# Privacy lever handle set for bathroom doors

**Who and why**
- Housebuilders and renovators want a plain, matte black, square-lined door lever handle set for bathrooms.
- The set holds a lever for each side, a privacy lock, a spring latch and its strike.

**Volume and cost**
- 100,000 sets a year.
- Factory cost no more than 11 euros a set.

**Must fit (existing door preparation)**
- Doors 35 to 45 mm thick, hung left or right.
- 54 mm face bore, 25 mm edge bore.
- Backset 60 or 70 mm, with one set for both.
- Edge recess for a 57 x 25.4 mm plate, 3.5 to 4 mm deep, with screws 41 mm apart.
- 3 mm gap between door and frame.

**Size**
- Trim covers the bore and is at most 75 mm wide on the door.
- Nothing stands more than 70 mm off the door.
- Levers end within 120 mm of their pivot, with at least 30 mm of finger room behind.

**Use**
- Pressing a lever down opens the door, with at most 20 N at 90 mm from the pivot.
- The lever stops within 60 degrees. By then the bolt stands no more than 1 mm out of the door.
- Released levers return to within 2 degrees of level.
- The bolt projects at least 10 mm when out.
- The set still opens when the bolt binds with 150 N.
- It locks by hand from inside, without a key, and opens from outside with a coin in an emergency.
- No fixings show from the front on the outside.

**Strength and life**
- Either lever takes 14 N m, locked or hard against its stop.
- Either lever takes a 200 N pull away from the door, 60 mm from the pivot.
- 200,000 openings in a humid room.
- 72 hours of salt spray.

## Design

**What the door leaves me**

The door settles much of the latch. Everything in the edge bore must pass 25 mm, and the face bore gives me 54 mm for the rest. Two load cases rule the strength: 14 N m on a lever, and 200 N pulling it off the door at 60 mm, which is a 12 N m tilt. Left and right hanging matters too. If I turn the whole set half round about its spindle to suit the other hand, pressing down becomes the opposite rotation. So the latch must work both ways, and one kind of set then serves every door.

**Where to put the lock**

My first thought is to lock the hub inside the latch. At the hub's 8.5 mm flange radius, 14 N m is 14,000 / 8.5 = 1,650 N, held by thin sheet in a frame with no room to grow. I put the lock in the outside trim instead. Two lugs on a sliding cam move 4.5 mm toward the door and enter notches in the outside rose by 3.7 mm. At about 10.9 mm radius each lug carries 14,000 / (2 x 10.9) = 640 N. On a flank of 1.5 x 3.2 mm that is 130 MPa, which cast zinc can bear, as it yields above 200.

A turn button in the inside lever drives the cam through a flat strip inside the hollow spindle. A slotted button in the outside lever sits on the same strip, so a coin undoes the lock. The strip carries only the button's turning effort, never the forcing load.

**Lever, sleeve and bearings**

The cost limit decides the lever: die-cast zinc, powder coated. A brass forging would need machining and polishing for the same flat shape. The blade is 24 mm high and 6 mm thick, and its tip is 106 mm from the pivot. The 200 N pull bends it at the neck with 200 x 47 = 9,400 N mm, over a section modulus of 24 x 6² / 6 = 144 mm³, so 65 MPa.

Casting the lever and its bearing tube in one would save a piece. But the tube needs slots for the lock lugs, and I estimate 570 MPa there at 14 N m, far beyond zinc. So the sleeve is separate, cold formed from bolt steel, hardened and tempered. The lever sits on its 19 mm hexagon and is kept by a set screw behind the blade. That also lets the inside lever come off to reach the fixing screws.

The sleeve's 20 mm journal runs in an acetal bush at the front of the rose and in the rose itself at the back. A circlip, a washer and the drive plate hold it in.

**Bringing the levers level**

Could the bolt spring do this alone? It gives 5 N at rest on a 10.7 mm arm, or 53 N mm, while the two levers weigh down with about 100 N mm. A spring stiff enough would make the door hard to push shut. So each rose gets its own torsion spring of 1.6 mm wire, with about 180 N mm at rest and 310 N mm at the stop. Its legs straddle a fixed lug and a tab on the drive plate, so it works both ways.

**Turning into pulling**

The drive plate keys into four sleeve slots and turns an 8 mm square tube. The tube turns a sintered hub with one foot above the axis and one below. Each foot works at 12 mm radius and swings 27 degrees either side of square, so the stroke is 2 x 12 x sin 27° less 0.1 mm of play, or 10.8 mm. The foot pushes a formed draw plate, which pulls the bolt by a cross pin. A slot lets the pin run back when the door is slammed, so the levers stay still.

If the latch were the end stop, 14 N m would put 14,000 / 10.7 = 1,300 N on the draw plate. Instead an ear on each drive plate meets a post boss in its rose at 54 degrees, while the latch still has 0.3 mm to go.

For the backset, the draw plate has two pairs of lugs 10 mm apart. The hub slides between them, and an acetal keeper clips it in place. A second latch in the box would cost more.

**Roses and fixing**

A 65 mm square rose covers the bore with 5.5 mm to spare each side. It is a 2 mm zinc shell, with a ring that centres it in the bore. Fixing plates under clip-on covers would hide every screw, but need one more piece a side. I let two countersunk M4 screws show on the inside only. They run into posts screwed to the back of the outside rose.

The screws are 35 mm long. They enter the posts by 16.2 mm in a 35 mm door and 6.2 mm in a 45 mm door. The spindle still passes right through the inside drive plate in the thick door, and the strip stands 6 mm into the turn button's slot.

**Making it at this volume**

Levers, roses, buttons, sliding cam and bolt are die cast, which asks for draft and no undercuts. Plates are stamped, and the barrel is deep drawn. The hub is pressed from powder, which asks for straight walls. The posts are cold headed, and bush and keeper are moulded. Lever, sleeve, bush, return spring, drive plate and side plate are each used twice, so one tool serves both. Screws, washers, circlips and the bolt pin are bought.

**Order of assembly**

The barrel is swaged into its backing plate. The side plates close round draw plate, hub and keeper, and are staked to each other and to the barrel. Spring, bolt and pin follow, then the faceplate. The spindle is upset in the outside drive plate. The outside half is built with its lever, buttonwork and posts, and the inside half without its lever. On the door, the latch goes in first, then the outside half through it, the inside half and its two screws. Turn button, inside lever and set screw follow, and the strike is screwed to the frame.

**Check against the brief**

- Door thickness and hanging: met. Recess: met in outline and screws, missed by 0.1 mm in depth. Faceplate and backing plate are 3.5 mm together, so in the shallowest recess their coating stands about 0.1 mm proud. That still leaves 3 - 0.1 = 2.9 mm of the gap to the frame, but the backing plate must come down to 1.8 mm.
- Gap to the frame: met. In a 4 mm recess the plates lie 0.4 mm deep, and the bolt still reaches 10.1 - 0.4 - 3 = 6.7 mm into the strike.
- Edge bore: met narrowly. The frame measures 24.8 mm across its corners. Face bore: met, the ring measures 53.6 mm.
- Backset 60 or 70 mm: met, by moving the hub.
- Matte black: missed at the bush, which shows as a 0.9 mm white ring behind each lever. It must be moulded in black.
- Trim width: met, 65 mm. Off the door: met, 62 mm over the turn button. Lever end: met, 106 mm. Finger room: met, 35 mm.
- Opening force: to be tested. Springs alone need (2 x 310 + 9.5 x 10.7) / 90 = 8 N.
- Stop: met, 54 degrees. Bolt drawn in: met. About 10.4 mm of stroke is left after play, for a throw of 10.1 to 10.7 mm. Up to 10.7 - 10.4 = 0.3 mm then stays out, and the brief allows 1 mm.
- Return to level: to be tested. Preload is 3.6 times the weight's moment.
- Bolt projection: not shown yet, with only 0.1 mm in hand on an estimate. Coating and scatter can take about 0.5 mm or add 0.1 mm, so a nose drawn at 10 mm would give 9.5 to 10.1 mm and miss on most sets. I draw it at 10.6 mm, for 10.1 to 10.7 mm. The scatter must be measured on the first sets. The strike's lip ends 11 mm from the door, so that the longest nose still lands on its face. A lip 1 mm shorter along its 30° slope would end at 10.5 mm.
- Binding bolt, 150 N: to be tested. It asks 150 x 12 = 1.8 N m of the hub.
- Lock and coin release: met. Fixings hidden outside: met from the front.
- 14 N m: to be tested, with little in hand. The spindle sees 14,000 / (2 x 6.5² x 1.5) = 110 MPa in shear, but I estimate 340 MPa where the drive plate bears on it, against a yield of 355. A 3 mm drive plate would lower that to 280. At a 70 mm backset only the front post passes through the latch frame, so it takes 14,000 / 21.5 = 650 N sideways. In a 45 mm door, 11.1 mm of bare M4 screw then sees about 325 x 11.1 / 3 = 1,200 MPa and bends, unless the roses grip the door. I must work out that grip, or thicken the screws, before I test it.
- 200 N pull: to be tested. The bush sees about 11 MPa.
- 200,000 openings and salt spray: to be tested.
- Cost: not costed. Quotes must settle the 11 euros before tooling. Zinc castings, shared pieces and open inside screws serve it.

One weakness I accept: forcing a lever with 14 N m against a bolt jammed solid would bend the draw plate and take the hub's foot to its limit.

design.py (build123d, millimetres) builds the pieces and their assembly, and ends with product, the parts list, where each made piece names the folder of its shop programs. Its other words: bodies: what moves as one, the first standing still; joins: how the copies of a body hold; joints: a tree, each at 0 in the pose drawn; holds_by: the pair that keeps a setting, or hand, or load; flexible: thin and springy; stops: copies that meet at the end of a range; followers: pushed along until they touch; springs: their two ends; order: each copy with the way it comes from, and how far; show: about six seconds of the product at work; stands: false if it is held, hung or bolted down; mounted: what a wall, door or bench holds; window: a spring in windows of both bodies; yearly: how many are made in a year; spec: the ratings, loads, sizes and flows of such a product.

FILE: design.py
"""Privacy lever set: two flat levers on square roses, a turn-button lock and a tubular latch."""
from math import asin, cos, degrees, radians, sin, sqrt, tan

from build123d import *


# Door preparation for tubular locks (ANSI A156.2): 54 face bore, 25 edge bore, 3.5 to 4 mortise, backset 60 or 70
door_bore, backset, backset_step = 54, 60, 10
door_t = 35  # the set takes doors 35 to 45 thick
play, fit, end_gap = 0.1, 0.25, 0.7  # a side in bearings; across stamped and cast fits; along the lock's stack
least_draft, wall_draft, root_r = 0.6, 1.8, 0.4
swing = 54  # of the levers, each way

# Trim and lock: z runs along the spindle from the face of the rose toward the door; the blade points to -x.
rose_w, rose_depth, rose_wall, rose_r, edge_r = 65, 12, 2, 1.3, 0.8
rib_t, rib_top, rib_pitch = 1.2, 10.5, 14  # ribs behind the rose
ring_d, ring_wall, ring_top = door_bore - 0.4, 1.3, 13.5  # centres the rose in the door
boss_d, boss_top, seat_d, seat_depth = 27.7, 15, 24, 9.5  # bearing boss and bush seat
post_pitch, post_boss_d, post_boss_top = 43, 8.2, 17.7  # the post bosses also stop the lever
spring_lug_w, spring_lug_y, cheek_t = 8, 21.6, 2.4  # fixed lug between the spring's legs
spring_seat_d, spring_seat_z = 35, 3.5

reach, tip, heel, lever_h, blade_t = 41, 106, 15, 24, 6  # lever face off the rose; tip and heel from the axis
neck_r, neck_x, neck_blend, heel_draft = 12.3, -1, 3, 2  # the neck is half round toward the blade
journal_d, journal_end, bore_d, key_w, slot_r = 20, 21, 15, 5, 2  # steel sleeve
spigot_d, hex_w, hex_d, hex_len = 18, 19, 21.6, 14  # its seat for the lever
set_z, set_len, set_tip_d, set_seat_d, set_hole = -22, 5, 1, 3.4, 2.5  # ISO 4027 M4 behind the blade
flange_d, flange_t = 25.4, 1  # the bright ring between neck and rose
bush_len = 4

button_d, button_gap = 14, 0.3
coin_r, coin_w, coin_depth, coin_angle = 10, 2.2, 1.8, 50  # emergency release slot
button_t, collar_d, collar_t, stem_t = 3, 17.6, 2, 3.5  # buttons
wing_t, wing_h, fork_t, fork_z, fork_slot, funnel = 4, 9, 4.8, -13, 18, 6  # turn button
driver_w, driver_t, driver_head_w, driver_grip, driver_end = 4, 1.5, 7, 8, 88

lock_turn, lock_lift, detent = 90, 4.5, 0.5
cam_d, cam_floor, lug_len, lug_r, lug_lead = 14.7, 2, 4, 11.7, 0.5  # sliding cam
track_z, track_depth, track_r, nose_r = -14, 7, 5, 1.5  # its track
ramp_from, ramp_to, seat_from = 7, 76, 84  # degrees along the track
cam_wire, cam_spring_d = 0.8, 10

drive_t, drive_d, drive_core_d, ear_r = 2.5, 28, 16.1, 24.7  # drive plate
tab_y, tab_end, tab_bend = 20.7, 2.8, 3.8  # its spring tab
return_wire, return_d, return_turns, return_pitch = 1.6, 30.8, 5, 1.9  # return spring
return_z, leg_bend, leg_tip = 4.4, 3.2, 24.1
spindle_w, spindle_wall, spindle_r, spindle_end, spindle_lead = 8, 1.5, 0.5, 56, 0.45  # 8 mm square spindle
stake_h, stake_lip = 0.8, 1  # staked heads
post_d, post_len, stud_len, stud_neck, post_hex, post_hex_h = 6, 22.5, 9, 1, 7, 2.5
thread_d, thread_pitch, tap_drill, post_tap, rose_tap, tap_run_out = 4, 0.7, 3.3, 17.5, 10.2, 1.8  # M4
post_sink_d = 4.8  # leads the screw in
screw_len, screw_head_d, screw_hole = 35, 9, 4.5  # ISO 10642 M4
washer_d, washer_t = 28, 0.5  # DIN 988
clip_t, clip_lug, clip_b, clip_hole, clip_gap, groove_d, groove_w = 1.2, 4, 2.6, 2, 3.6, 19, 1.3  # DIN 471

# Latch and strike, which belong to the set; lengths run from the spindle toward the edge of the door
throw, overrun = 10, 0.3  # least throw of the bolt beyond the faceplate; what the latch has left when the lever meets its stop
nose_spare = 0.6  # on the bolt's nose, for coating and scatter
sheet_t, sheet_bend, frame_play = 1.2, 0.6, 0.15
hub_d, hub_flange_d, foot_t = 14, 17, 2.6
foot_r, toe_r, crest_r, foot_blend, foot_flank = 12, 1.5, 12.8, 2.1, 14  # the hub's feet
side_h, side_rear, tongue_w, tenon_w = 22, -23, 6, 3  # side plates
keeper_w, keeper_t, keeper_leg, keeper_barb, peg_w, peg_h, pull_tab = 19, 2.6, 5, 0.2, 4, 2, 1.2
draw_t, draw_bend, draw_h, draw_waist, draw_nose, draw_rear = 2, 1, 24.6, 13, 8.4, -10.5
draw_rim, draw_lug_w, draw_lug_h, channel_end, run_out_angle = 1.1, 2.8, 2.5, 19, 20  # its flanges and lugs
joggle, joggle_angle, joggle_x = 2, 30, 21.5  # brings its nose toward the middle of the barrel
barrel_d, barrel_t, barrel_r, barrel_rear, flare = 21, 0.8, 1.6, 26.5, 0.6
bolt_d, bolt_rear, bolt_seat, skirt_bore, bolt_room_w = 19.1, 39.1, 45, 16.6, 9
head_d, head_t, bolt_land, nose_room_w = 17, 12, 1.5, 3.2
pin_d, pin_len, pin_wall, pin_x, pin_access = 3, 16, 0.6, 49.5, 4.5  # ISO 8752
bolt_wire, bolt_spring_d = 0.8, 15.8
plate_h, plate_w, plate_t, plate_r, plate_holes = 57, 25.4, 1.5, 2, 41  # 2 1/4 x 1 inch faceplate
backing_t, eyelet_flare = 2, 0.5
wood_d, wood_len, wood_head_d, wood_hole = 4, 20, 8, 5.8
door_gap, strike_back, strike_front, strike_hole_w, strike_hole_h = 3, 14, 17.5, 15, 22
lip_h, lip_angle, lip_bend, lip_len = 37, 30, 6, 14  # the strike's lip ends behind the bolt's nose

# Worked out from the sizes above
axis_z = rose_w / 2
face_y = door_t / 2 + rose_depth
drive_z = boss_top + 2 * play
cam_rear = seat_depth - end_gap - play  # unlocked, the lugs stand clear of the notched wall
slot_w = key_w + 2 * play
groove_z = drive_z + drive_t + washer_t
collar_z = -reach + button_t
sleeve_front, hex_z = collar_z + collar_t + 3 * play, -flange_t - hex_len
long_root, short_root = cam_rear - lug_len - 2 * end_gap, boss_top - slot_r  # of the sleeve's slots
set_top = spigot_d / 2 - (set_seat_d - set_tip_d) / 2 + set_len
square_hole = spindle_w + play
cam_face_z = track_z + 0.5
cam_spring_z = cam_face_z + cam_floor
cam_spring_len = drive_z - stake_h - cam_spring_z
driver_z = track_z - driver_grip
screw_sink = (screw_head_d - screw_hole) / 2
stud_blank_d = thread_d - 0.65 * thread_pitch
leg_x = (spring_lug_w + return_wire) / 2
leg_lead = degrees(asin((leg_x - leg_bend) / (return_d / 2 + leg_bend)))  # wrap beyond whole turns, at each end
leg_knee = (return_d / 2 + leg_bend) * cos(radians(leg_lead))
return_rise = return_pitch * (return_turns + leg_lead / 180)
foot_x, foot_y = foot_r * sin(radians(swing / 2)), foot_r * cos(radians(swing / 2))
stroke = 2 * foot_x - play
lug_x = foot_x - toe_r - play
foot_z = draw_rim + fit  # from the draw plate's face
frame_gap = keeper_t + foot_t + foot_z + draw_t + 3 * frame_play
draw_z = frame_gap / 2 - frame_play - draw_t
nose_z = draw_z + draw_t / 2 - joggle
draw_front, channel_y = pin_x + 1.5 * pin_d, draw_h / 2 - draw_t - draw_bend
eyelet_d = wood_hole + plate_t
plate_x = backset - plate_t
barrel_floor = barrel_rear + barrel_t
slam = throw + 0.3
nose_room = draw_front + slam + 2 * fit
post_places = [(-post_pitch / 2, 0), (post_pitch / 2, 0)]
screw_places = [(0, -plate_holes / 2), (0, plate_holes / 2)]
ON_FLOOR = (Align.CENTER, Align.CENTER, Align.MIN)


def lean(length, angle=least_draft):
    """How far a drafted wall moves over a length."""
    return length * tan(radians(angle))


def turned(*profile):
    """A body of revolution about z, from (radius, z) points."""
    with BuildPart() as body:
        with BuildSketch(Plane.XZ):
            Polygon(*profile, align=None)
        revolve(axis=Axis.Z)
    return body.part


def cored(d, start, end, angle=least_draft):
    """A drafted cylinder about z: d at its start, narrowing toward its end."""
    return turned((0, start), (d / 2, start), (d / 2 - lean(abs(end - start), angle), end), (0, end))


def bent_tab(width, t, radius, height):
    """A tab that leaves a sheet at the origin along +x and turns up to a height above the sheet's underside."""
    with BuildPart() as tab:
        with BuildSketch(Plane.XZ):
            with Locations((0, radius + t)):
                Circle(radius + t)
                Circle(radius, mode=Mode.SUBTRACT)
                Rectangle(radius + t, radius + t, align=(Align.MIN, Align.MAX), mode=Mode.INTERSECT)
            with Locations((radius, radius + t)):
                Rectangle(t, height - radius - t, align=Align.MIN)
        extrude(amount=width / 2, both=True)
    return tab.part


def make_lever(tapped=True):
    back = blade_t - reach
    with BuildPart() as outline:
        with Locations(((heel - tip) / 2, 0, -reach)):
            Box(tip + heel, lever_h, reach - flange_t, align=ON_FLOOR)
        front = Plane.XY.offset(-reach)
        draft(outline.faces().sort_by(Axis.X)[:-1].filter_by(Axis.Z, reverse=True), front, least_draft)
        draft(outline.faces().sort_by(Axis.X)[-1], front, heel_draft)
        fillet(outline.edges().filter_by(lambda e: abs(e.tangent_at().Z) > 0.9), rose_r)
    with BuildPart() as neck:
        with BuildSketch(Plane.XZ.shift_origin((neck_x, 0, 0))):
            with BuildLine():
                root, end = (neck_r, back + neck_blend), (neck_r - lean(-back - neck_blend), 0)
                Polyline(root, end, (0, 0), (0, back - 1), (neck_r + neck_blend, back - 1), (neck_r + neck_blend, back))
                RadiusArc((neck_r + neck_blend, back), root, neck_blend)
            make_face()
        revolve(axis=Axis((neck_x, 0, 0), (0, 0, 1)))
        with Locations((neck_x, 0, back - 1)):
            Box(2 * heel, 2 * lever_h, reach, align=(Align.MIN, Align.CENTER, Align.MIN))
        add(outline.part, mode=Mode.INTERSECT)
    with BuildPart() as lever:
        add(outline.part)
        split(bisect_by=Plane.XY.offset(back), keep=Keep.BOTTOM)
        fillet(lever.faces().filter_by(Plane.XY).edges(), edge_r)
        add(neck.part)
        # hexagon socket and bore for the sleeve, and the set screw's hole
        with BuildSketch(Plane.XY.offset(hex_z)) as socket:
            RegularPolygon(hex_w / 2 + play, 6, major_radius=False)
            fillet(socket.vertices(), 0.8)
        extrude(amount=hex_len, taper=-least_draft, mode=Mode.SUBTRACT)
        add(cored(spigot_d + 2 * play, collar_z, hex_z, -least_draft), mode=Mode.SUBTRACT)
        add(cored(button_d + 2 * button_gap, -reach, collar_z), mode=Mode.SUBTRACT)
        if tapped:
            with Locations((0, 0, set_z)):
                Cylinder(thread_d / 2, heel, rotation=(0, -90, 0), align=ON_FLOOR, mode=Mode.SUBTRACT)
    return lever.part


def make_sleeve():  # carries the lever on its hexagon and turns, greased, in bush and rose
    r, groove_r, bore, mouth = journal_d / 2, groove_d / 2, bore_d / 2, drive_core_d / 2 + play
    with BuildPart() as sleeve:
        add(turned((bore, sleeve_front), (spigot_d / 2, sleeve_front), (spigot_d / 2, hex_z), (hex_d / 2, hex_z),
                   (hex_d / 2, -flange_t), (r, -flange_t), (r, groove_z), (groove_r, groove_z), (groove_r, groove_z + groove_w),
                   (r, groove_z + groove_w), (r, journal_end - 0.4), (r - 0.4, journal_end), (mouth, journal_end),
                   (mouth, boss_top), (bore, boss_top)))
        with BuildSketch(Plane.XY.offset(hex_z)):
            Circle(hex_d)
            RegularPolygon(hex_w / 2, 6, major_radius=False, mode=Mode.SUBTRACT)
        extrude(amount=hex_len, mode=Mode.SUBTRACT)
        for plane, root in ((Plane.YZ, long_root), (Plane.XZ, short_root)):  # the long slots guide the lugs; all key the drive plate
            with BuildSketch(plane):
                with Locations((0, root)):
                    RectangleRounded(slot_w, 2 * journal_end, slot_r, align=(Align.CENTER, Align.MIN))
            extrude(amount=journal_d, both=True, mode=Mode.SUBTRACT)
        with Locations(Location((-spigot_d / 2, 0, set_z), (0, -90, 0))):
            CounterSinkHole(set_hole / 2, set_seat_d / 2, bore, counter_sink_angle=90)
    return sleeve.part


def rose_shell():
    floor, back = Plane.XY.offset(rose_wall), Plane.XY.offset(rose_depth)
    inner, r = rose_w - 2 * rose_wall, ring_d / 2
    with BuildPart() as rose:
        with BuildSketch(back):
            RectangleRounded(rose_w, rose_w, rose_r)
        extrude(amount=-rose_depth, taper=1)
        fillet(rose.edges().group_by(Axis.Z)[0], edge_r)
        with BuildSketch(back):
            RectangleRounded(inner + 0.5, inner + 0.5, edge_r)
        extrude(amount=rib_top - rose_depth, taper=wall_draft, mode=Mode.SUBTRACT)
        with BuildSketch(Plane.XY.offset(rib_top)) as pockets:  # between the ribs
            Rectangle(inner, inner)
            Circle(r + 0.2, mode=Mode.SUBTRACT)
            with GridLocations(1, rib_pitch, 1, 3):
                Rectangle(inner, rib_t, mode=Mode.SUBTRACT)
            with GridLocations(rib_pitch, 1, 3, 1):
                Rectangle(rib_t, inner, mode=Mode.SUBTRACT)
            for angle in (45, -45):
                Rectangle(2 * inner, rib_t, rotation=angle, mode=Mode.SUBTRACT)
            fillet(pockets.vertices(), 1)
        extrude(amount=rose_wall - rib_top, taper=wall_draft, mode=Mode.SUBTRACT)
        # centring ring, bearing boss, post bosses and spring lug
        add(cored(ring_d, rib_top, ring_top, wall_draft))
        add(cored(ring_d - 2 * ring_wall, ring_top, rose_wall, wall_draft), mode=Mode.SUBTRACT)
        add(cored(boss_d, rose_wall, boss_top, wall_draft))
        add(cored(spring_seat_d, rose_wall, spring_seat_z, wall_draft))
        with BuildSketch(Plane.XY.offset(post_boss_top)):
            with PolarLocations(post_pitch / 2, 2):
                Circle(post_boss_d / 2)
                Rectangle(r - ring_wall / 2 - post_pitch / 2, post_boss_d, align=(Align.MIN, Align.CENTER))
        extrude(amount=rose_wall - post_boss_top, taper=-wall_draft)
        with BuildSketch(floor):  # each leg of the spring lies on one cheek, at its own height
            for side, z in ((1, return_z), (-1, return_z + return_rise)):
                with Locations((side * ((spring_lug_w - cheek_t) / 2 + lean(z - rose_wall, wall_draft)), spring_lug_y)):
                    Rectangle(cheek_t, r - ring_wall / 2 - spring_lug_y, align=(Align.CENTER, Align.MIN))
        extrude(amount=boss_top - rose_wall, taper=wall_draft)
        fillet(rose.faces().filter_by(Plane.XY).group_by(Axis.Z)[1].edges(), root_r)
        # bush seat, which also leaves the lock's lugs room to turn, and rear bearing
        add(cored(seat_d, 0, seat_depth, 1), mode=Mode.SUBTRACT)
        add(cored(journal_d + 3 * play, seat_depth, boss_top, -1), mode=Mode.SUBTRACT)
    return rose.part


def make_outside_rose():
    with BuildPart() as rose:
        add(rose_shell())
        with BuildSketch(Plane.XY.offset(seat_depth)):  # lock notches
            Circle(seat_d / 2 - lean(seat_depth, 1))
            Rectangle(seat_d, key_w + 3 * fit, mode=Mode.INTERSECT)
        extrude(amount=boss_top - seat_depth, taper=-1, mode=Mode.SUBTRACT)
        with Locations(*[(x, y, post_boss_top) for x, y in post_places]):
            add(tapped_hole(rose_tap), mode=Mode.SUBTRACT)
    return rose.part


def make_inside_rose():
    with BuildPart() as rose:
        add(rose_shell())
        with Locations(*post_places):  # countersunk screw holes
            add(cored(screw_head_d, 0, screw_sink, 45), mode=Mode.SUBTRACT)
            add(cored(screw_hole, screw_sink, post_boss_top, -1), mode=Mode.SUBTRACT)
    return rose.part


def tapped_hole(depth):
    """A blind M4 hole down from z = 0, with the rest of its tap drill."""
    r, floor = tap_drill / 2, -depth - tap_run_out
    return turned((0, 0), (thread_d / 2, 0), (thread_d / 2, -depth), (r, -depth), (r, floor), (0, floor - lean(r, 31)))


def make_bush():
    with BuildPart() as bush:
        add(cored(flange_d, play - flange_t, 0, 0))
        add(cored(seat_d - 2 * play, 0, bush_len, 1))
        add(cored(journal_d + 2 * play, -flange_t, bush_len, -least_draft), mode=Mode.SUBTRACT)
    return bush.part


def button_blank(end, thickness):
    """Both buttons have a head, a collar that lies between lever and sleeve, and a flat stem in the sleeve's bore."""
    root, r = collar_z + collar_t, collar_d / 2
    with BuildPart() as button:
        with BuildSketch(Plane.XY.offset(root)):
            Rectangle(collar_d + 2, thickness)
        extrude(amount=end - root, taper=least_draft)
        add(cored(2 * collar_d, -reach, root, 0))
        fillet(button.edges().filter_by(Axis.X).group_by(Axis.Z)[0], root_r)
        add(turned((0, -reach), (button_d / 2 - lean(button_t), -reach), (button_d / 2, collar_z), (r - lean(collar_t), collar_z),
                   (r, root), (cam_d / 2, root), (cam_d / 2 - lean(end - root), end), (0, end)), mode=Mode.INTERSECT)
        fillet(button.edges().group_by(Axis.Z)[0], 0.3)
    return button.part


def make_release_button():
    with BuildPart() as button:
        add(button_blank(track_z, stem_t))
        fillet(button.edges().group_by(Axis.Z)[-1].filter_by(Axis.X), nose_r)  # noses of the rotating cam
        with BuildSketch(Plane.XY.offset(driver_z - play)):  # slot for the driver
            Rectangle(driver_t + play, collar_d)
        extrude(amount=driver_grip + 1, taper=-least_draft, mode=Mode.SUBTRACT)
        with Locations(Location((0, 0, coin_depth - coin_r - reach), (0, 0, coin_angle))):
            Cylinder(coin_r, coin_w, rotation=(90, 0, 0), mode=Mode.SUBTRACT)
    return button.part


def make_turn_button():  # is pushed onto the driver while the lever is off
    with BuildPart() as button:
        add(button_blank(fork_z + funnel, fork_t))
        with BuildSketch(Plane.XY.offset(-reach)):
            SlotOverall(button_d - 1, wing_t)
        extrude(amount=-wing_h, taper=3)
        fillet(button.edges().group_by(Axis.Z)[0], 1)
        floor = (driver_t + play) / 2
        throat = floor + lean(fork_slot)
        with BuildSketch(Plane.XZ):  # slot for the driver, with a funnel that finds its tip
            Polygon((0, fork_z - fork_slot), (floor, fork_z - fork_slot), (throat, fork_z),
                    (throat + lean(funnel, 30), fork_z + funnel), (0, fork_z + funnel), align=None)
            mirror(about=Plane.YZ)
        extrude(amount=fork_t, both=True, mode=Mode.SUBTRACT)
    return button.part


def driver_flat():
    with BuildSketch() as flat:
        Rectangle(driver_end - driver_z, driver_w, align=(Align.MIN, Align.CENTER))
        chamfer(flat.vertices().group_by(Axis.X)[-1], 1)
        shoulder = drive_z - stake_h - end_gap - driver_z
        Rectangle(shoulder, driver_head_w, align=(Align.MIN, Align.CENTER))
        fillet(flat.vertices().filter_by_position(Axis.X, -1, shoulder + 1), root_r)
    return flat.sketch


def make_driver():  # its shoulders keep it captive behind the spindle's head
    with BuildPart() as driver:
        add(driver_flat())
        extrude(amount=driver_t)
    return driver.part


def make_sliding_cam():
    front, crest = track_z - track_depth, lock_lift + detent
    wall = degrees(asin((nose_r + play) / track_r))
    track = [(-wall - 1.5, track_depth + 0.5), (-wall, 0), (ramp_from, 0), ((ramp_from + ramp_to) / 2, crest / 2), (ramp_to, crest),
             (seat_from, lock_lift), (lock_turn + wall, lock_lift), (lock_turn + wall + 1, track_depth + 0.5)]
    with BuildPart() as ramp:  # stop wall, rest, ramp, crest, seat and stop wall for one nose
        for angle, rise in track:
            with BuildSketch(Plane.XZ.rotated((0, 0, angle))):
                with Locations((track_r / 2, front - 1)):
                    Rectangle(cam_d / 2, track_depth + 1 - rise, align=Align.MIN)
        loft(ruled=True)
    with BuildPart() as cam:
        with BuildSketch(Plane.XY.offset(cam_rear - lug_lead)) as lugs:
            Circle(lug_r)
            Rectangle(2 * lug_r, key_w, mode=Mode.INTERSECT)
        extrude(amount=lug_lead - lug_len, taper=least_draft)
        extrude(lugs.sketch, amount=lug_lead, taper=40)  # leads the lugs into the notches
        add(cored(cam_d, cam_rear - lug_lead, front))
        add(cored(2 * track_r, cam_face_z, front, -wall_draft), mode=Mode.SUBTRACT)
        fillet(cam.faces().filter_by(Plane.XY).sort_by(Axis.Z)[1].edges(), root_r)
        with PolarLocations(0, 2):
            add(ramp.part, mode=Mode.SUBTRACT)
        add(cored(cam_spring_d + 2 * root_r, cam_spring_z, cam_rear, -1), mode=Mode.SUBTRACT)
        fillet(cam.edges().filter_by(Plane.XY).filter_by_position(Axis.Z, cam_spring_z - play, cam_spring_z + play), root_r)
        add(cored(driver_head_w + 0.8, cam_spring_z, track_z), mode=Mode.SUBTRACT)
    return cam.part


def coil(outer, wire, length):
    with BuildPart() as spring:
        with BuildSketch():
            Circle(outer / 2)
            Circle(outer / 2 - wire, mode=Mode.SUBTRACT)
        extrude(amount=length)
    return spring.part


def make_cam_spring():
    return coil(cam_spring_d, cam_wire, cam_spring_len)


def make_return_spring():  # its legs lie astride the rose's lug and the drive plate's tab
    turns = Helix(return_pitch, return_rise, return_d / 2).rotate(Axis.Z, 90 - leg_lead)
    with BuildPart() as spring:
        with BuildLine() as path:
            add(turns)
            for end, side in ((0, 1), (1, -1)):
                knee = (side * leg_x, leg_knee, end * return_rise - side * leg_bend * (turns % end).Z)
                bend = TangentArc(turns @ end, knee, tangent=-side * (turns % end))
                PolarLine(knee, leg_tip - leg_knee, direction=bend % 1)
        wire = path.wire()
        with BuildSketch(Plane(wire @ 0, z_dir=wire % 0)):
            Circle(return_wire / 2)
        sweep(path=wire)
    return spring.part


def drive_flat():
    """The drive plate up to the bend of its tab."""
    apex = (post_boss_d / 2 + lean(drive_t, wall_draft)) / cos(radians(swing))  # each edge of the ear meets a post boss at full swing
    with BuildSketch() as windows:
        Circle(drive_core_d / 2 + drive_t)
        Circle(drive_core_d / 2, mode=Mode.SUBTRACT)
        for angle in (0, 90):
            Rectangle(slot_w - play, drive_d, rotation=angle, mode=Mode.SUBTRACT)
    with BuildSketch() as flat:
        with Locations((0, -apex)):
            Polygon((0, 0), (-lean(ear_r, 90 - swing), -ear_r), (lean(ear_r, 90 - swing), -ear_r), align=None)
        Circle(ear_r, mode=Mode.INTERSECT)
        Circle(drive_d / 2)
        Rectangle(spring_lug_w, tab_y - drive_t - tab_bend, align=(Align.CENTER, Align.MIN))
        fillet(flat.vertices().filter_by(lambda v: v.Y < drive_d / 2), 1)
        add(windows.sketch, mode=Mode.SUBTRACT)
        RectangleRounded(square_hole, square_hole, spindle_r, mode=Mode.SUBTRACT)
    return flat.sketch


def make_drive_plate():
    with BuildPart() as plate:
        add(drive_flat())
        extrude(amount=drive_t)
        with Locations(Plane((0, tab_y - drive_t - tab_bend, drive_t), (0, 1, 0), (0, 0, -1))):
            add(bent_tab(spring_lug_w, drive_t, tab_bend, drive_z + drive_t - tab_end))
    return plate.part

def make_spindle():
    """Square tube, upset on both sides of the drive plate and pointed in the same stroke; its head seats the cam spring."""
    bore = spindle_w - 2 * spindle_wall
    with BuildPart() as spindle:
        with BuildSketch():
            RectangleRounded(spindle_w, spindle_w, spindle_r)
        extrude(amount=spindle_end - drive_z)
        chamfer(spindle.faces().sort_by(Axis.Z)[-1].edges(), spindle_lead)
        for z, height, lip in ((-stake_h, stake_h, stake_lip), (0, drive_t, 0), (drive_t, stake_h, stake_lip / 2)):
            with BuildSketch(Plane.XY.offset(z)):
                RectangleRounded(square_hole + 2 * lip, square_hole + 2 * lip, spindle_r + lip)
            extrude(amount=height)
        with BuildSketch():
            Rectangle(bore, bore)
        extrude(amount=spindle_end, both=True, mode=Mode.SUBTRACT)
    return spindle.part

def make_post():  # a 7 mm socket tightens it in the rose
    r, stud, blank = post_d / 2, thread_d / 2, stud_blank_d / 2
    with BuildPart() as post:
        add(turned((0, -stud_len), (stud, -stud_len), (stud, -stud_neck), (blank, -stud_neck), (blank, 0), (r, 0),
                   (r, post_len), (0, post_len)))
        fillet(post.edges().sort_by(Axis.Z)[-1], 0.3)
        with BuildSketch():
            RegularPolygon(post_hex / 2, 6, major_radius=False)
        extrude(amount=post_hex_h)
        with Locations((0, 0, post_len)):
            add(tapped_hole(post_tap), mode=Mode.SUBTRACT)
            add(cored(post_sink_d, 0, -1, 45), mode=Mode.SUBTRACT)
    return post.part


def hub_outline():
    """One foot for each way of turning; its crest is cut back to pass the flange of the draw plate."""
    back = Vector(foot_x, foot_y) + Vector(toe_r, 0).rotate(Axis.Z, foot_flank)
    with BuildSketch() as outline:
        Polygon((foot_x - toe_r, 0), (back.X + lean(back.Y, foot_flank), 0), back, (foot_x - toe_r, foot_y), align=None)
        with Locations((foot_x, foot_y)):
            Circle(toe_r)
        mirror(about=Plane.XZ)
        Circle(hub_flange_d / 2)
        Circle(crest_r, mode=Mode.INTERSECT)
        fillet(outline.vertices().filter_by(lambda v: 0 < v.X < foot_x and abs(v.Y) < hub_flange_d / 2), foot_blend)
    return outline.sketch


def make_hub():  # z = 0 is the draw plate's face; feet and journals are greased
    beyond = keeper_t + sheet_t + 4 * frame_play  # the long end stays in its plate when the hub is shifted
    long_end, short_end = draw_t + beyond, -foot_z - foot_t - beyond
    with BuildPart() as hub:
        with BuildSketch(Plane.XY.offset(-foot_z)):
            add(hub_outline())
        extrude(amount=-foot_t)
        add(cored(hub_flange_d, -foot_z, -frame_play, 0))
        add(cored(hub_d, short_end, long_end, 0))
        fillet(hub.edges().filter_by(GeomType.CIRCLE).filter_by(lambda e: abs(e.radius - hub_d / 2) < play).sort_by(Axis.Z)[1:3], 0.3)
        with BuildSketch():
            RectangleRounded(square_hole, square_hole, spindle_r)
        extrude(amount=hub_d, both=True, mode=Mode.SUBTRACT)
    return hub.part


def make_backset_keeper():  # clips on the hub; its peg takes the 60 or the 70 notch of a side plate
    throat, through = hub_d / 2 - keeper_barb, sheet_t + frame_play
    with BuildPart() as keeper:
        with BuildSketch():
            with Locations((0, -side_h / 2)):
                RectangleRounded(keeper_w, side_h / 2 + keeper_leg, 1, align=(Align.CENTER, Align.MIN))
            Circle(hub_d / 2 + play, mode=Mode.SUBTRACT)
            Polygon((throat, 0), (throat, keeper_leg / 2), (throat + 0.8, keeper_leg), (-throat - 0.8, keeper_leg),
                    (-throat, keeper_leg / 2), (-throat, 0), align=None, mode=Mode.SUBTRACT)
        extrude(amount=keeper_t)
        with BuildSketch():  # the peg goes on as a pull tab, sloped to pass the door's edge bore
            with Locations((0, -side_h / 2)):
                Rectangle(peg_w, peg_h, align=(Align.CENTER, Align.MIN))
        extrude(amount=-through - pull_tab, taper=1)
        split(bisect_by=Plane((0, -side_h / 2, -through), z_dir=(0, pull_tab, 0.75 * peg_h)))
    return keeper.part


side_bend_x = side_rear + sheet_t + sheet_bend
finger_w = (side_h - post_d) / 2 - 2 * play
finger_y = (side_h - finger_w) / 2


def side_flat():
    """A side plate up to the bend of its rear finger, without the staked head of its tongue."""
    hole = post_d + 4 * play
    with BuildSketch() as flat:
        with Locations((side_rear, 0)):
            Rectangle(barrel_rear - side_rear, side_h, align=(Align.MIN, Align.CENTER))
            Rectangle(sheet_t + sheet_bend, side_h, align=Align.MIN, mode=Mode.SUBTRACT)
        fillet(flat.vertices().group_by(Axis.X)[-1], plate_r)
        Rectangle(barrel_floor, tongue_w, align=(Align.MIN, Align.CENTER))
        with Locations((side_rear, -finger_y)):  # takes the other plate's tenon
            Rectangle(2 * (sheet_t + fit), tenon_w + fit, mode=Mode.SUBTRACT)
        with Locations((-backset_step / 2, 0)):
            SlotCenterToCenter(backset_step, hub_d + 2 * play, mode=Mode.SUBTRACT)
        with Locations((-backset_step / 2 - post_pitch / 2, 0)):
            SlotCenterToCenter(backset_step, hole, mode=Mode.SUBTRACT)
        for hub_x in (0, -backset_step):
            with Locations((hub_x + post_pitch / 2, 0)):
                Circle(hole / 2, mode=Mode.SUBTRACT)
            with Locations((hub_x, -side_h / 2)):
                RectangleRounded(peg_w + fit, 2 * (peg_h + play), 0.3, mode=Mode.SUBTRACT)
    return flat.sketch


def make_side_plate(staked=True):
    """The staked heads hold the metal that stands out straight before staking."""
    lip = 2 * stake_lip if staked else 0
    with BuildPart() as plate:
        add(side_flat())
        extrude(amount=sheet_t)
        with Locations((barrel_floor, 0, 0)):
            Box(stake_h * (tongue_w + 2 * stake_lip) / (tongue_w + lip), tongue_w + lip, sheet_t,
                align=(Align.MIN, Align.CENTER, Align.MIN))
        with Locations(Location((side_bend_x, finger_y, 0), (0, 0, 180))):
            add(bent_tab(finger_w, sheet_t, sheet_bend, sheet_t + frame_gap))
        with Locations((side_rear + sheet_t / 2, finger_y, frame_gap + 2 * sheet_t)):
            Box(sheet_t, tenon_w, sheet_t, align=(Align.CENTER, Align.CENTER, Align.MAX))
            Box(sheet_t, tenon_w + lip, stake_h * (tenon_w + 2 * stake_lip) / (tenon_w + lip), align=ON_FLOOR)
    return plate.part


def draw_flat():
    """The fork clears hub and post over the stroke; the pin runs back in its slot when the door is slammed."""
    hub_y, post_y = hub_d / 2 + frame_play, post_d / 2 + 2 * play
    shoulder, neck = barrel_rear - 1.1, barrel_floor + stroke + overrun + fit
    with BuildSketch() as flat:
        Polygon((draw_rear, 0), (draw_front, 0), (draw_front, draw_nose / 2), (neck + 3, draw_nose / 2), (neck, draw_waist / 2),
                (shoulder, draw_waist / 2), (shoulder, channel_y), (draw_rear, channel_y), align=None)
        mirror(about=Plane.XZ)
        for end, half in ((stroke, hub_y), (post_pitch / 2 + stroke, post_y)):
            SlotCenterToCenter(2 * (end + overrun), 2 * half, mode=Mode.SUBTRACT)
        fillet(flat.vertices().filter_by(lambda v: v.X > stroke + 1 and (v.X < joggle_x or abs(v.Y) > post_y + play)), 1)
        with Locations((pin_x + pin_d / 2, 0)):
            SlotOverall(slam + pin_d, pin_d + 2 * fit, align=(Align.MAX, Align.CENTER), mode=Mode.SUBTRACT)
    return flat.sketch


def joggled(z):
    """What lies under a face of the draw plate: z is 0 for the face toward the hub, and its thickness for the back."""
    radius, knee = draw_bend + z, joggle_x + lean(draw_bend + z, joggle_angle / 2)
    foot, rear, front, deep = knee + lean(joggle, 90 - joggle_angle), draw_rear - 5, draw_front + 5, -15
    with BuildPart() as body:
        with BuildSketch(Plane.XZ) as side:
            Polygon((rear, z), (knee, z), (foot, z - joggle), (front, z - joggle), (front, deep), (rear, deep), align=None)
            fillet(side.vertices().sort_by_distance((knee, z))[0], radius)
            fillet(side.vertices().sort_by_distance((foot, z - joggle))[0], draw_bend + draw_t - z)
        extrude(amount=channel_y + radius, both=True)
        fillet(body.edges().filter_by(lambda e: abs(e.center().Y) > channel_y and e.center().Z > -2 * joggle), radius)
    return body.part


def make_draw_plate():
    """A shallow channel with a joggled nose; its flanges are trimmed to one pair of lugs for each backset."""
    with BuildPart() as notches:
        with BuildSketch(Plane((0, 0, -draw_rim), (1, 0, 0), (0, 1, 0))):
            for x, width in ((lug_x, channel_end), (lug_x - backset_step, backset_step - draw_lug_w)):
                with Locations((x, 0)):
                    RectangleRounded(width, 2 * draw_lug_h, root_r, align=Align.MIN)
        extrude(amount=draw_h, both=True)
        Box(4 * channel_end, 2 * channel_y, draw_h, mode=Mode.SUBTRACT)
    with BuildPart() as plate:
        with BuildSketch():
            add(draw_flat())
            top, run_out = channel_y + 2 * draw_t, lean(2 * draw_t, 90 - run_out_angle)  # clears the edge bore at a backset of 70
            Polygon((draw_rear, channel_y), (channel_end, channel_y), (channel_end - run_out, top), (draw_rear, top), align=None)
            mirror(about=Plane.XZ)
        extrude(amount=draw_rim + draw_lug_h, both=True)
        add(joggled(draw_t) - joggled(0), mode=Mode.INTERSECT)
        add(notches.part, mode=Mode.SUBTRACT)
    return plate.part


# Barrel, bolt and plates: z runs from the spindle toward the edge of the door, x across the door.
def barrel_slots():
    with BuildSketch() as slots:
        with GridLocations(frame_gap + sheet_t, 1, 2, 1):
            Rectangle(sheet_t + frame_play, tongue_w + frame_play)
        with Locations((nose_z, 0)):
            Rectangle(draw_t + 2 * fit, draw_waist + 2 * fit)
    return slots.sketch


def barrel_cup(mouth):
    with BuildPart() as cup:
        with Locations((0, 0, barrel_rear)):
            Cylinder(barrel_d / 2, mouth - barrel_rear, align=ON_FLOOR)
        fillet(cup.edges().sort_by(Axis.Z)[0], barrel_r + barrel_t)
        offset(amount=-barrel_t, openings=cup.faces().sort_by(Axis.Z)[-1])
        with BuildSketch(Plane.XY.offset(barrel_rear)):
            add(barrel_slots())
        extrude(amount=barrel_t, mode=Mode.SUBTRACT)
        with Locations((0, 0, pin_x)):
            Cylinder(pin_access / 2, 2 * barrel_d, rotation=(0, 90, 0), mode=Mode.SUBTRACT)
    return cup.part


def make_barrel():  # its mouth is swaged out to fill the backing plate's hole, with a bead behind and a flare in front
    r, hole, rear = barrel_d / 2, (barrel_d + fit) / 2, plate_x - backing_t
    with BuildPart() as barrel:
        add(barrel_cup(plate_x))
        add(turned((r, rear - 2 * flare), (r + flare, rear), (hole, rear), (hole, plate_x - flare),
                   (hole + flare, plate_x), (r, plate_x)))
    return barrel.part


def bolt_section(gap=0.0):
    with BuildSketch() as section:
        Circle(head_d / 2 + gap)
        Rectangle(head_t + 2 * gap, 2 * head_d, mode=Mode.INTERSECT)
        fillet(section.vertices(), 1)
    return section.sketch


def bolt_casting():
    nose, room = backset + throw + nose_spare, plate_x - 2
    with BuildPart() as bolt:
        with BuildSketch(Plane.XY.offset(plate_x)):
            add(bolt_section())
        extrude(amount=nose - plate_x, taper=least_draft)
        with BuildSketch(Plane.XZ):  # the bevel, which the strike pushes in
            with BuildLine():
                low, high = (-head_t / 2, backset - 0.5), (head_t / 2 - bolt_land, nose)
                SagittaArc(low, high, 0.7)
                Polyline(high, (low[0], nose), low)
            make_face()
        extrude(amount=head_d, both=True, mode=Mode.SUBTRACT)
        add(cored(bolt_d, plate_x, bolt_rear))
        # a skirt round the spring lengthens the guide, and meets the barrel's floor before the nose leaves the faceplate
        add(cored(skirt_bore, bolt_rear, bolt_seat, wall_draft), mode=Mode.SUBTRACT)
        with BuildSketch(Plane.XY.offset(bolt_seat)):
            RectangleRounded(bolt_room_w, draw_waist + 1.4, 2.5)
        extrude(amount=room - bolt_seat, taper=wall_draft, mode=Mode.SUBTRACT)
        with BuildSketch(Plane.XY.offset(room)):  # room for the draw plate's nose
            with Locations((nose_z, 0)):
                RectangleRounded(nose_room_w, draw_nose + 2, 1)
        extrude(amount=nose_room - room, taper=wall_draft, mode=Mode.SUBTRACT)
        fillet(bolt.faces().filter_by(Plane.XY).sort_by(Axis.Z)[-2].edges(), root_r)
    return bolt.part


def make_bolt():  # greased in the barrel
    with BuildPart() as bolt:
        add(bolt_casting())
        with Locations((0, 0, pin_x)):
            Cylinder(pin_d / 2, 2 * bolt_d, rotation=(0, 90, 0), mode=Mode.SUBTRACT)
    return bolt.part


def make_bolt_spring():
    return coil(bolt_spring_d, bolt_wire, bolt_seat - barrel_floor)


def make_backing_plate():
    with BuildPart() as plate:
        with BuildSketch():
            RectangleRounded(plate_w, plate_h, plate_r)
        extrude(amount=-backing_t)
        CounterSinkHole((barrel_d + fit) / 2, (barrel_d + fit) / 2 + flare, counter_sink_angle=90)
        with Locations(*[Location((x, y, -backing_t), (180, 0, 0)) for x, y in screw_places]):
            CounterSinkHole(eyelet_d / 2 + play, eyelet_d / 2 + play + eyelet_flare, counter_sink_angle=90)
    return plate.part


def faceplate_flat():
    with BuildSketch() as flat:
        RectangleRounded(plate_w, plate_h, plate_r)
        add(bolt_section(3 * play), mode=Mode.SUBTRACT)
    return flat.sketch


def make_faceplate(straight=0.0):
    """A collar behind each screw hole is flared into the backing plate."""
    r, end = eyelet_d / 2, -plate_t - (straight or backing_t)
    lip = 0 if straight else eyelet_flare + play
    with BuildPart() as plate:
        add(faceplate_flat())
        extrude(amount=-plate_t)
        with Locations(*screw_places):
            add(turned((0, 0), (r, 0), (r, end + eyelet_flare + play), (r + lip, end), (0, end)))
            CounterSinkHole(wood_hole / 2, wood_head_d / 2, counter_sink_angle=90)
    return plate.part


strike_hole_x = strike_hole_w / 2 - head_t / 2 - 0.5  # leaves the shut door 0.5 of play


def strike_flat():
    """The strike up to the bend of its lip, which lies toward -x."""
    with BuildSketch() as flat:
        with Locations((strike_back, 0)):
            RectangleRounded(2 * strike_back, plate_h, plate_r, align=(Align.MAX, Align.CENTER))
        Rectangle(strike_front, lip_h, align=(Align.MAX, Align.CENTER))
        fillet(flat.vertices().group_by(Axis.X)[1].sort_by(Axis.Y)[1:3], plate_r)
        with Locations((strike_hole_x, 0)):
            RectangleRounded(strike_hole_w, strike_hole_h, 1, mode=Mode.SUBTRACT)
    return flat.sketch


def make_strike():
    with BuildPart() as strike:
        add(strike_flat())
        extrude(amount=-plate_t)
        bend = Axis((-strike_front, 0, -plate_t - lip_bend), (0, -1, 0))
        revolve(strike.faces().sort_by(Axis.X)[0], bend, lip_angle)
        end = strike.faces().filter_by(GeomType.PLANE).sort_by(Axis.X)[0]
        extrude(end, amount=lip_len)
        fillet(strike.edges().filter_by(lambda e: abs(e.length - plate_t) < 0.01).sort_by(Axis.X)[:2], plate_r)
        with Locations(*screw_places):
            CounterSinkHole(wood_hole / 2, wood_head_d / 2, counter_sink_angle=90)
    return strike.part


# Bought parts
def make_washer():
    return coil(washer_d, (washer_d - journal_d) / 2 - 0.03, washer_t)


def make_circlip():
    inner, across = groove_d / 2, (clip_gap + clip_lug) / 2
    down = sqrt((inner + clip_lug - clip_hole) ** 2 - across**2)
    with BuildPart() as ring:
        with BuildSketch():
            with Locations((0, 0.2 * clip_b)):
                Circle(inner + 0.8 * clip_b)
            Rectangle(clip_gap + 2 * clip_lug, 2 * inner, align=(Align.CENTER, Align.MAX))
            Circle(inner + clip_lug, mode=Mode.INTERSECT)
            Circle(inner, mode=Mode.SUBTRACT)
            Rectangle(clip_gap, 2 * inner, align=(Align.CENTER, Align.MAX), mode=Mode.SUBTRACT)
            with Locations((-across, -down), (across, -down)):
                Circle(clip_hole / 2, mode=Mode.SUBTRACT)
        extrude(amount=clip_t)
    return ring.part


def make_bolt_pin():
    with BuildPart() as pin:
        Cylinder(pin_d / 2, pin_len)
        chamfer(pin.edges().filter_by(GeomType.CIRCLE), pin_wall / 2)
        Hole(pin_d / 2 - pin_wall)
        Box(pin_d, 0.36, pin_len, align=(Align.MAX, Align.CENTER, Align.CENTER), mode=Mode.SUBTRACT)
    return pin.part


def make_through_screw():
    r, head = thread_d / 2, screw_head_d / 2
    with BuildPart() as screw:
        add(turned((0, 0), (head, 0), (r, r - head), (r, -screw_len), (0, -screw_len)))
        with BuildSketch():
            RegularPolygon(1.25, 6, major_radius=False)
        extrude(amount=-1.8, mode=Mode.SUBTRACT)
    return screw.part


def make_set_screw():
    r, tip = thread_d / 2, set_tip_d / 2
    with BuildPart() as screw:
        add(turned((0, 0), (r, 0), (r, r - tip - set_len), (tip, -set_len), (0, -set_len)))
        with BuildSketch():
            RegularPolygon(1, 6, major_radius=False)
        extrude(amount=-1.5, mode=Mode.SUBTRACT)
    return screw.part


def make_wood_screw():
    r, head = wood_d / 2, wood_head_d / 2
    with BuildPart() as screw:
        add(turned((0, 0), (head, 0), (r, r - head), (r, 1.2 * wood_d - wood_len), (0.15, -wood_len), (0, -wood_len)))
        with BuildSketch():
            Rectangle(wood_d, 0.9)
            Rectangle(0.9, wood_d)
        extrude(amount=-1.5, mode=Mode.SUBTRACT)
    return screw.part


if __name__ == "__main__":
    outside = Location((0, -face_y, axis_z), (-90, 0, 0))
    inside = Location((0, face_y, axis_z), (90, 0, 0))
    halves = (outside, inside)
    latch = Location((0, 0, axis_z), (-90, 0, 0))
    edge = Location(Plane.YZ.shift_origin((0, 0, axis_z)))
    jamb = edge * Location((0, 0, backset + door_gap), (0, 180, 0))
    door_edge = edge * Pos(Z=backset)
    lever, bush, return_spring, drive_plate = make_lever(), make_bush(), make_return_spring(), make_drive_plate()
    washer, circlip, post, side_plate = make_washer(), make_circlip(), make_post(), make_side_plate()
    sleeve, set_screw, through_screw, wood_screw = make_sleeve(), make_set_screw(), make_through_screw(), make_wood_screw()
    assembly = Compound(children=[
        outside * make_outside_rose(),  # Outside rose-1
        inside * make_inside_rose(),  # Inside rose-1
        *[half * lever for half in halves],  # Lever
        *[half * sleeve for half in halves],  # Sleeve
        *[half * Location((-set_top, 0, set_z), (0, -90, 0)) * set_screw for half in halves],  # Set screw
        *[half * bush for half in halves],  # Bush
        *[half * Pos(Z=return_z) * return_spring for half in halves],  # Return spring
        *[half * Pos(Z=drive_z) * drive_plate for half in halves],  # Drive plate
        *[half * Pos(Z=drive_z + drive_t) * washer for half in halves],  # Thrust washer
        *[half * Pos(Z=groove_z + play / 2) * Rot(Z=45) * circlip for half in halves],  # Circlip
        *[outside * Pos(x, y, post_boss_top) * post for x, y in post_places],  # Post
        *[inside * Pos(x, y) * Rot(X=180) * through_screw for x, y in post_places],  # Through screw
        outside * Pos(Z=drive_z) * make_spindle(),  # Spindle-1
        outside * make_release_button(),  # Release button-1
        inside * make_turn_button(),  # Turn button-1
        outside * Location((driver_t / 2, 0, driver_z), (0, -90, 0)) * make_driver(),  # Driver-1
        outside * make_sliding_cam(),  # Sliding cam-1
        outside * Pos(Z=cam_spring_z) * make_cam_spring(),  # Cam spring-1
        *[latch * Rot(X=turn) * Pos(Z=-frame_gap / 2 - sheet_t) * side_plate for turn in (0, 180)],  # Side plate
        latch * Pos(Z=draw_z) * make_draw_plate(),  # Draw plate-1
        latch * Pos(Z=draw_z) * make_hub(),  # Hub-1
        latch * Pos(Z=frame_play - frame_gap / 2) * make_backset_keeper(),  # Backset keeper-1
        latch * Pos(X=pin_x) * make_bolt_pin(),  # Bolt pin-1
        edge * make_barrel(),  # Barrel-1
        edge * make_bolt(),  # Bolt-1
        edge * Pos(Z=barrel_floor) * make_bolt_spring(),  # Bolt spring-1
        edge * Pos(Z=plate_x) * make_backing_plate(),  # Backing plate-1
        door_edge * make_faceplate(),  # Faceplate-1
        jamb * make_strike(),  # Strike-1
        *[plate * Pos(x, y) * wood_screw for plate in (door_edge, jamb) for x, y in screw_places],  # Wood screw
    ])

BLACK, PLATED, OILED = "#1c1d1c paint", "zinc steel", "phosphated steel"
OUT, IN, EDGE, HINGE = [0, -1, 0], [0, 1, 0], [1, 0, 0], [-1, 0, 0]
centre = [0, 0, axis_z]


def made(name, material, finish, **more):
    return {name: {"folder": name.lower().replace(" ", "_"), "material": material, "finish": finish, **more}}


def m4(male, x, start, end):
    return {"male": male, "d": thread_d, "pitch": thread_pitch, "from": [x, 0, start], "to": [x, 0, end]}


def put(copy, way, travel):
    return {"put": [copy], "from": way, "travel": travel}


def leg(side, x, z):
    """The tip of a return spring's leg, in the outside (-1) or inside (1) half."""
    return [x, side * (face_y - return_z - z), axis_z + side * leg_tip]


product = {
    "name": "Square-rose privacy lever set",
    "yearly": 100000,

    "pieces": {
        **made("Lever", "zinc", BLACK, threads=[{"male": False, "d": thread_d, "pitch": thread_pitch,
                                                 "from": [neck_x - neck_r, 0, set_z], "to": [-spigot_d / 2, 0, set_z]}]),
        **made("Sleeve", "bolt steel 23MnB4", PLATED),
        **made("Outside rose", "zinc", BLACK,
               threads=[m4(False, x, post_boss_top, post_boss_top - rose_tap) for x, _ in post_places]),
        **made("Inside rose", "zinc", BLACK),
        **made("Bush", "acetal (POM)", "white plastic"),
        **made("Return spring", "spring steel", OILED, flexible=True),
        **made("Drive plate", "case-hardening steel 16MnCr5", PLATED),
        **made("Post", "cold-heading steel C10C", PLATED,
               threads=[m4(True, 0, -stud_neck, -stud_len), m4(False, 0, post_len, post_len - post_tap)]),
        **made("Spindle", "structural steel S355", PLATED, set=True),
        **made("Release button", "zinc", BLACK),
        **made("Turn button", "zinc", BLACK),
        **made("Driver", "spring steel", OILED),
        **made("Sliding cam", "zinc", "zinc"),
        **made("Cam spring", "spring steel", OILED),
        **made("Side plate", "steel DC01", PLATED, set=True),
        **made("Draw plate", "steel DC01", PLATED),
        **made("Hub", "sintered steel", "blackened steel"),
        **made("Backset keeper", "acetal (POM)", "black plastic"),
        **made("Barrel", "steel DC01", PLATED, set=True),
        **made("Bolt", "zinc", "nickel"),
        **made("Bolt spring", "spring steel", OILED),
        **made("Backing plate", "steel DC01", PLATED),
        **made("Faceplate", "steel DC01", BLACK, set=True),
        **made("Strike", "steel DC01", BLACK),
        "Thrust washer": {"bought": "shim ring 20 x 28 x 0.5, steel, DIN 988", "material": "steel strip, cold rolled",
                          "finish": "steel", "grams": 1.2},
        "Circlip": {"bought": "shaft circlip DIN 471 20 x 1.2, groove 19 x 1.3", "material": "spring steel",
                    "finish": "blackened spring steel", "grams": 1.3, "flexible": True},
        "Bolt pin": {"bought": "slotted spring pin ISO 8752 3 x 16, heavy duty, 6.32 kN", "material": "spring steel",
                     "finish": "oiled spring steel", "grams": 0.5, "flexible": True},
        "Set screw": {"bought": f"socket set screw with cone point ISO 4027 M{thread_d} x {set_len}, 45H, with nylon locking patch",
                      "material": "steel", "finish": "blackened steel", "grams": 0.3,
                      "threads": [m4(True, 0, 0, (thread_d - set_tip_d) / 2 - set_len)]},
        "Through screw": {"bought": f"ISO10642 M{thread_d}x{screw_len}", "finish": "blackened steel"},
        "Wood screw": {"bought": "WOOD 4x20", "finish": "blackened steel"},
    },
    "bodies": {
        "frame": ["Outside rose-1"],
        # the hub and the inside drive plate slide on the spindle, each with 0.8 degrees of play either way
        "levers": ["Lever-1", "Lever-2", "Sleeve-1", "Sleeve-2", "Set screw-1", "Set screw-2", "Drive plate-1", "Drive plate-2",
                   "Thrust washer-1", "Thrust washer-2", "Circlip-1", "Circlip-2", "Spindle-1", "Hub-1"],
        "buttons": ["Release button-1", "Turn button-1", "Driver-1"],
        "cam": ["Sliding cam-1"],
        "draw": ["Draw plate-1"],
        "bolt": ["Bolt-1", "Bolt pin-1"],
    },

    "joins": [["Spindle-1", "Drive plate-1", "stake"], ["Barrel-1", "Backing plate-1", "stake"],
              ["Side plate-1", "Barrel-1", "stake"], ["Side plate-2", "Barrel-1", "stake"],
              ["Side plate-1", "Side plate-2", "stake"], ["Faceplate-1", "Backing plate-1", "stake"],
              ["Bolt pin-1", "Bolt-1", "press"],
              # the posts are screwed in, and the glue is thread locker on their studs
              ["Post-1", "Outside rose-1", "glue"], ["Post-2", "Outside rose-1", "glue"]],
    # Two settings are made once, at fitting. For a backset of 70 the keeper is pulled, the hub is pushed sideways, slid 10 to
    # the rear lugs and pushed back, and the keeper is refitted. For doors up to 45 thick the inside half slides out along
    # spindle, driver and screws. They stand at 60 and 35 and have no joints
    "joints": [
        # with the lock turned, the cam's lugs stand in the outside rose's notches and hold both levers at 0 until a button is
        # turned back, as is usual with a turn button; lever and lock are listed as free of each other
        {"name": "lever", "type": "hinge", "on": "frame", "moves": "levers", "at": centre, "axis": OUT, "range": [-swing, swing]},
        {"name": "lock", "type": "hinge", "on": "levers", "moves": "buttons", "at": centre, "axis": IN, "range": [0, lock_turn],
         "holds_by": ["Release button-1", "Sliding cam-1"]},
        {"name": "lugs", "type": "slide", "on": "levers", "moves": "cam", "at": [0, -face_y, axis_z], "axis": IN,
         "range": [0, lock_lift + detent]},
        {"name": "draw", "type": "slide", "on": "frame", "moves": "draw", "at": [barrel_rear, 0, axis_z], "axis": HINGE,
         "range": [0, stroke + overrun]},
        {"name": "slam", "type": "slide", "on": "draw", "moves": "bolt", "at": [pin_x, 0, axis_z], "axis": HINGE, "range": [0, slam]},
    ],
    "stops": [
        {"joint": "lever", "at": swing, "between": ["Drive plate-1", "Outside rose-1"]},
        {"joint": "lever", "at": -swing, "between": ["Drive plate-1", "Outside rose-1"]},
        {"joint": "lock", "at": 0, "between": ["Release button-1", "Sliding cam-1"]},
        {"joint": "lock", "at": lock_turn, "between": ["Release button-1", "Sliding cam-1"]},
        {"joint": "slam", "at": 0, "between": ["Bolt-1", "Faceplate-1"]},
        {"joint": "slam", "at": slam, "between": ["Bolt pin-1", "Draw plate-1"]},
    ],
    "followers": [{"joint": "lugs", "between": ["Sliding cam-1", "Release button-1"], "toward": -1},
                  {"joint": "draw", "between": ["Draw plate-1", "Hub-1"], "toward": -1}],
    "springs": [
        {"copy": "Return spring-1", "from": ["frame", leg(-1, leg_x, 0)], "to": ["levers", leg(-1, -leg_x, return_rise)], "window": True},
        {"copy": "Return spring-2", "from": ["frame", leg(1, leg_x, 0)], "to": ["levers", leg(1, -leg_x, return_rise)], "window": True},
        {"copy": "Cam spring-1", "from": ["cam", [0, cam_spring_z - face_y, axis_z]],
         "to": ["levers", [0, cam_spring_z + cam_spring_len - face_y, axis_z]]},
        {"copy": "Bolt spring-1", "from": ["frame", [barrel_floor, 0, axis_z]], "to": ["bolt", [bolt_seat, 0, axis_z]]},
    ],
    "order": [
        {"put": ["Backing plate-1"]}, put("Barrel-1", EDGE, 40),
        {"group": "latch frame", "steps": [{"put": ["Side plate-2"]}, put("Draw plate-1", OUT, 15), put("Hub-1", OUT, 20),
                                           put("Backset keeper-1", OUT, 15), put("Side plate-1", OUT, 20)]},
        put("@latch frame", HINGE, 40), put("Bolt spring-1", EDGE, 40), put("Bolt-1", EDGE, 25), put("Bolt pin-1", OUT, 30),
        put("Faceplate-1", EDGE, 20), {"put": ["Wood screw-1", "Wood screw-2"], "from": EDGE, "travel": 30},
        {"group": "drive", "steps": [{"put": ["Drive plate-1"]}, put("Spindle-1", OUT, 60)]},
        {"group": "outside half", "steps": [
            {"put": ["Outside rose-1"]}, {"put": ["Post-1", "Post-2"], "from": IN, "travel": 15}, put("Bush-1", OUT, 15),
            put("Sleeve-1", OUT, 25), put("Release button-1", OUT, 25), put("Lever-1", OUT, 45), put("Set screw-1", HINGE, 10),
            put("Driver-1", IN, 70), put("Sliding cam-1", IN, 115), put("Cam spring-1", IN, 105), put("Return spring-1", IN, 90),
            put("@drive", IN, 80), put("Thrust washer-1", IN, 75), put("Circlip-1", IN, 75)]},
        {"group": "inside half", "steps": [
            {"put": ["Inside rose-1"]}, put("Bush-2", IN, 15), put("Sleeve-2", IN, 25), put("Return spring-2", OUT, 40),
            put("Drive plate-2", OUT, 40), put("Thrust washer-2", OUT, 25), put("Circlip-2", OUT, 25)]},
        # on the door, the inside lever goes on last, so that both screws lie open
        put("@outside half", OUT, 100), put("@inside half", IN, 60),
        {"put": ["Through screw-1", "Through screw-2"], "from": IN, "travel": 40},
        put("Turn button-1", IN, 35), put("Lever-2", IN, 55), put("Set screw-2", HINGE, 10),
        {"group": "jamb", "steps": [{"put": ["Strike-1"]}, {"put": ["Wood screw-3", "Wood screw-4"], "from": HINGE, "travel": 22}]},
        put("@jamb", EDGE, 15),  # the strike is screwed to the jamb with the door open, and the door is then shut
    ],
    "show": [{"move": {"lever": swing}, "seconds": 1.2}, {"move": {"lever": 0}, "seconds": 0.8},
             {"move": {"slam": throw}, "seconds": 0.6}, {"move": {"slam": 0}, "seconds": 0.4},
             {"move": {"lock": lock_turn}, "seconds": 1.5}, {"move": {"lock": 0}, "seconds": 1.5}],
    "spec": {"size": [None, None, rose_w], "mates": [["Faceplate-1", f"holes {plate_holes}"], ["Strike-1", f"holes {plate_holes}"]],
             "work": [{"drive": "lever", "by": "hand", "out": "draw", "travel": throw, "newtons": 150}],
             "loads": [{"joint": "lever", "newton_metres": 14},
                       {"on": "Lever-1", "newtons": 200, "way": OUT, "at": [-60, blade_t - reach - face_y, axis_z]}]},
    "stands": False,
    # the roses clamp the door between them and the wood screws bite in door and jamb, which are left out
    "mounted": ["Outside rose-1", "Inside rose-1", "Strike-1", *[f"Wood screw-{n}" for n in range(1, 5)]],
}
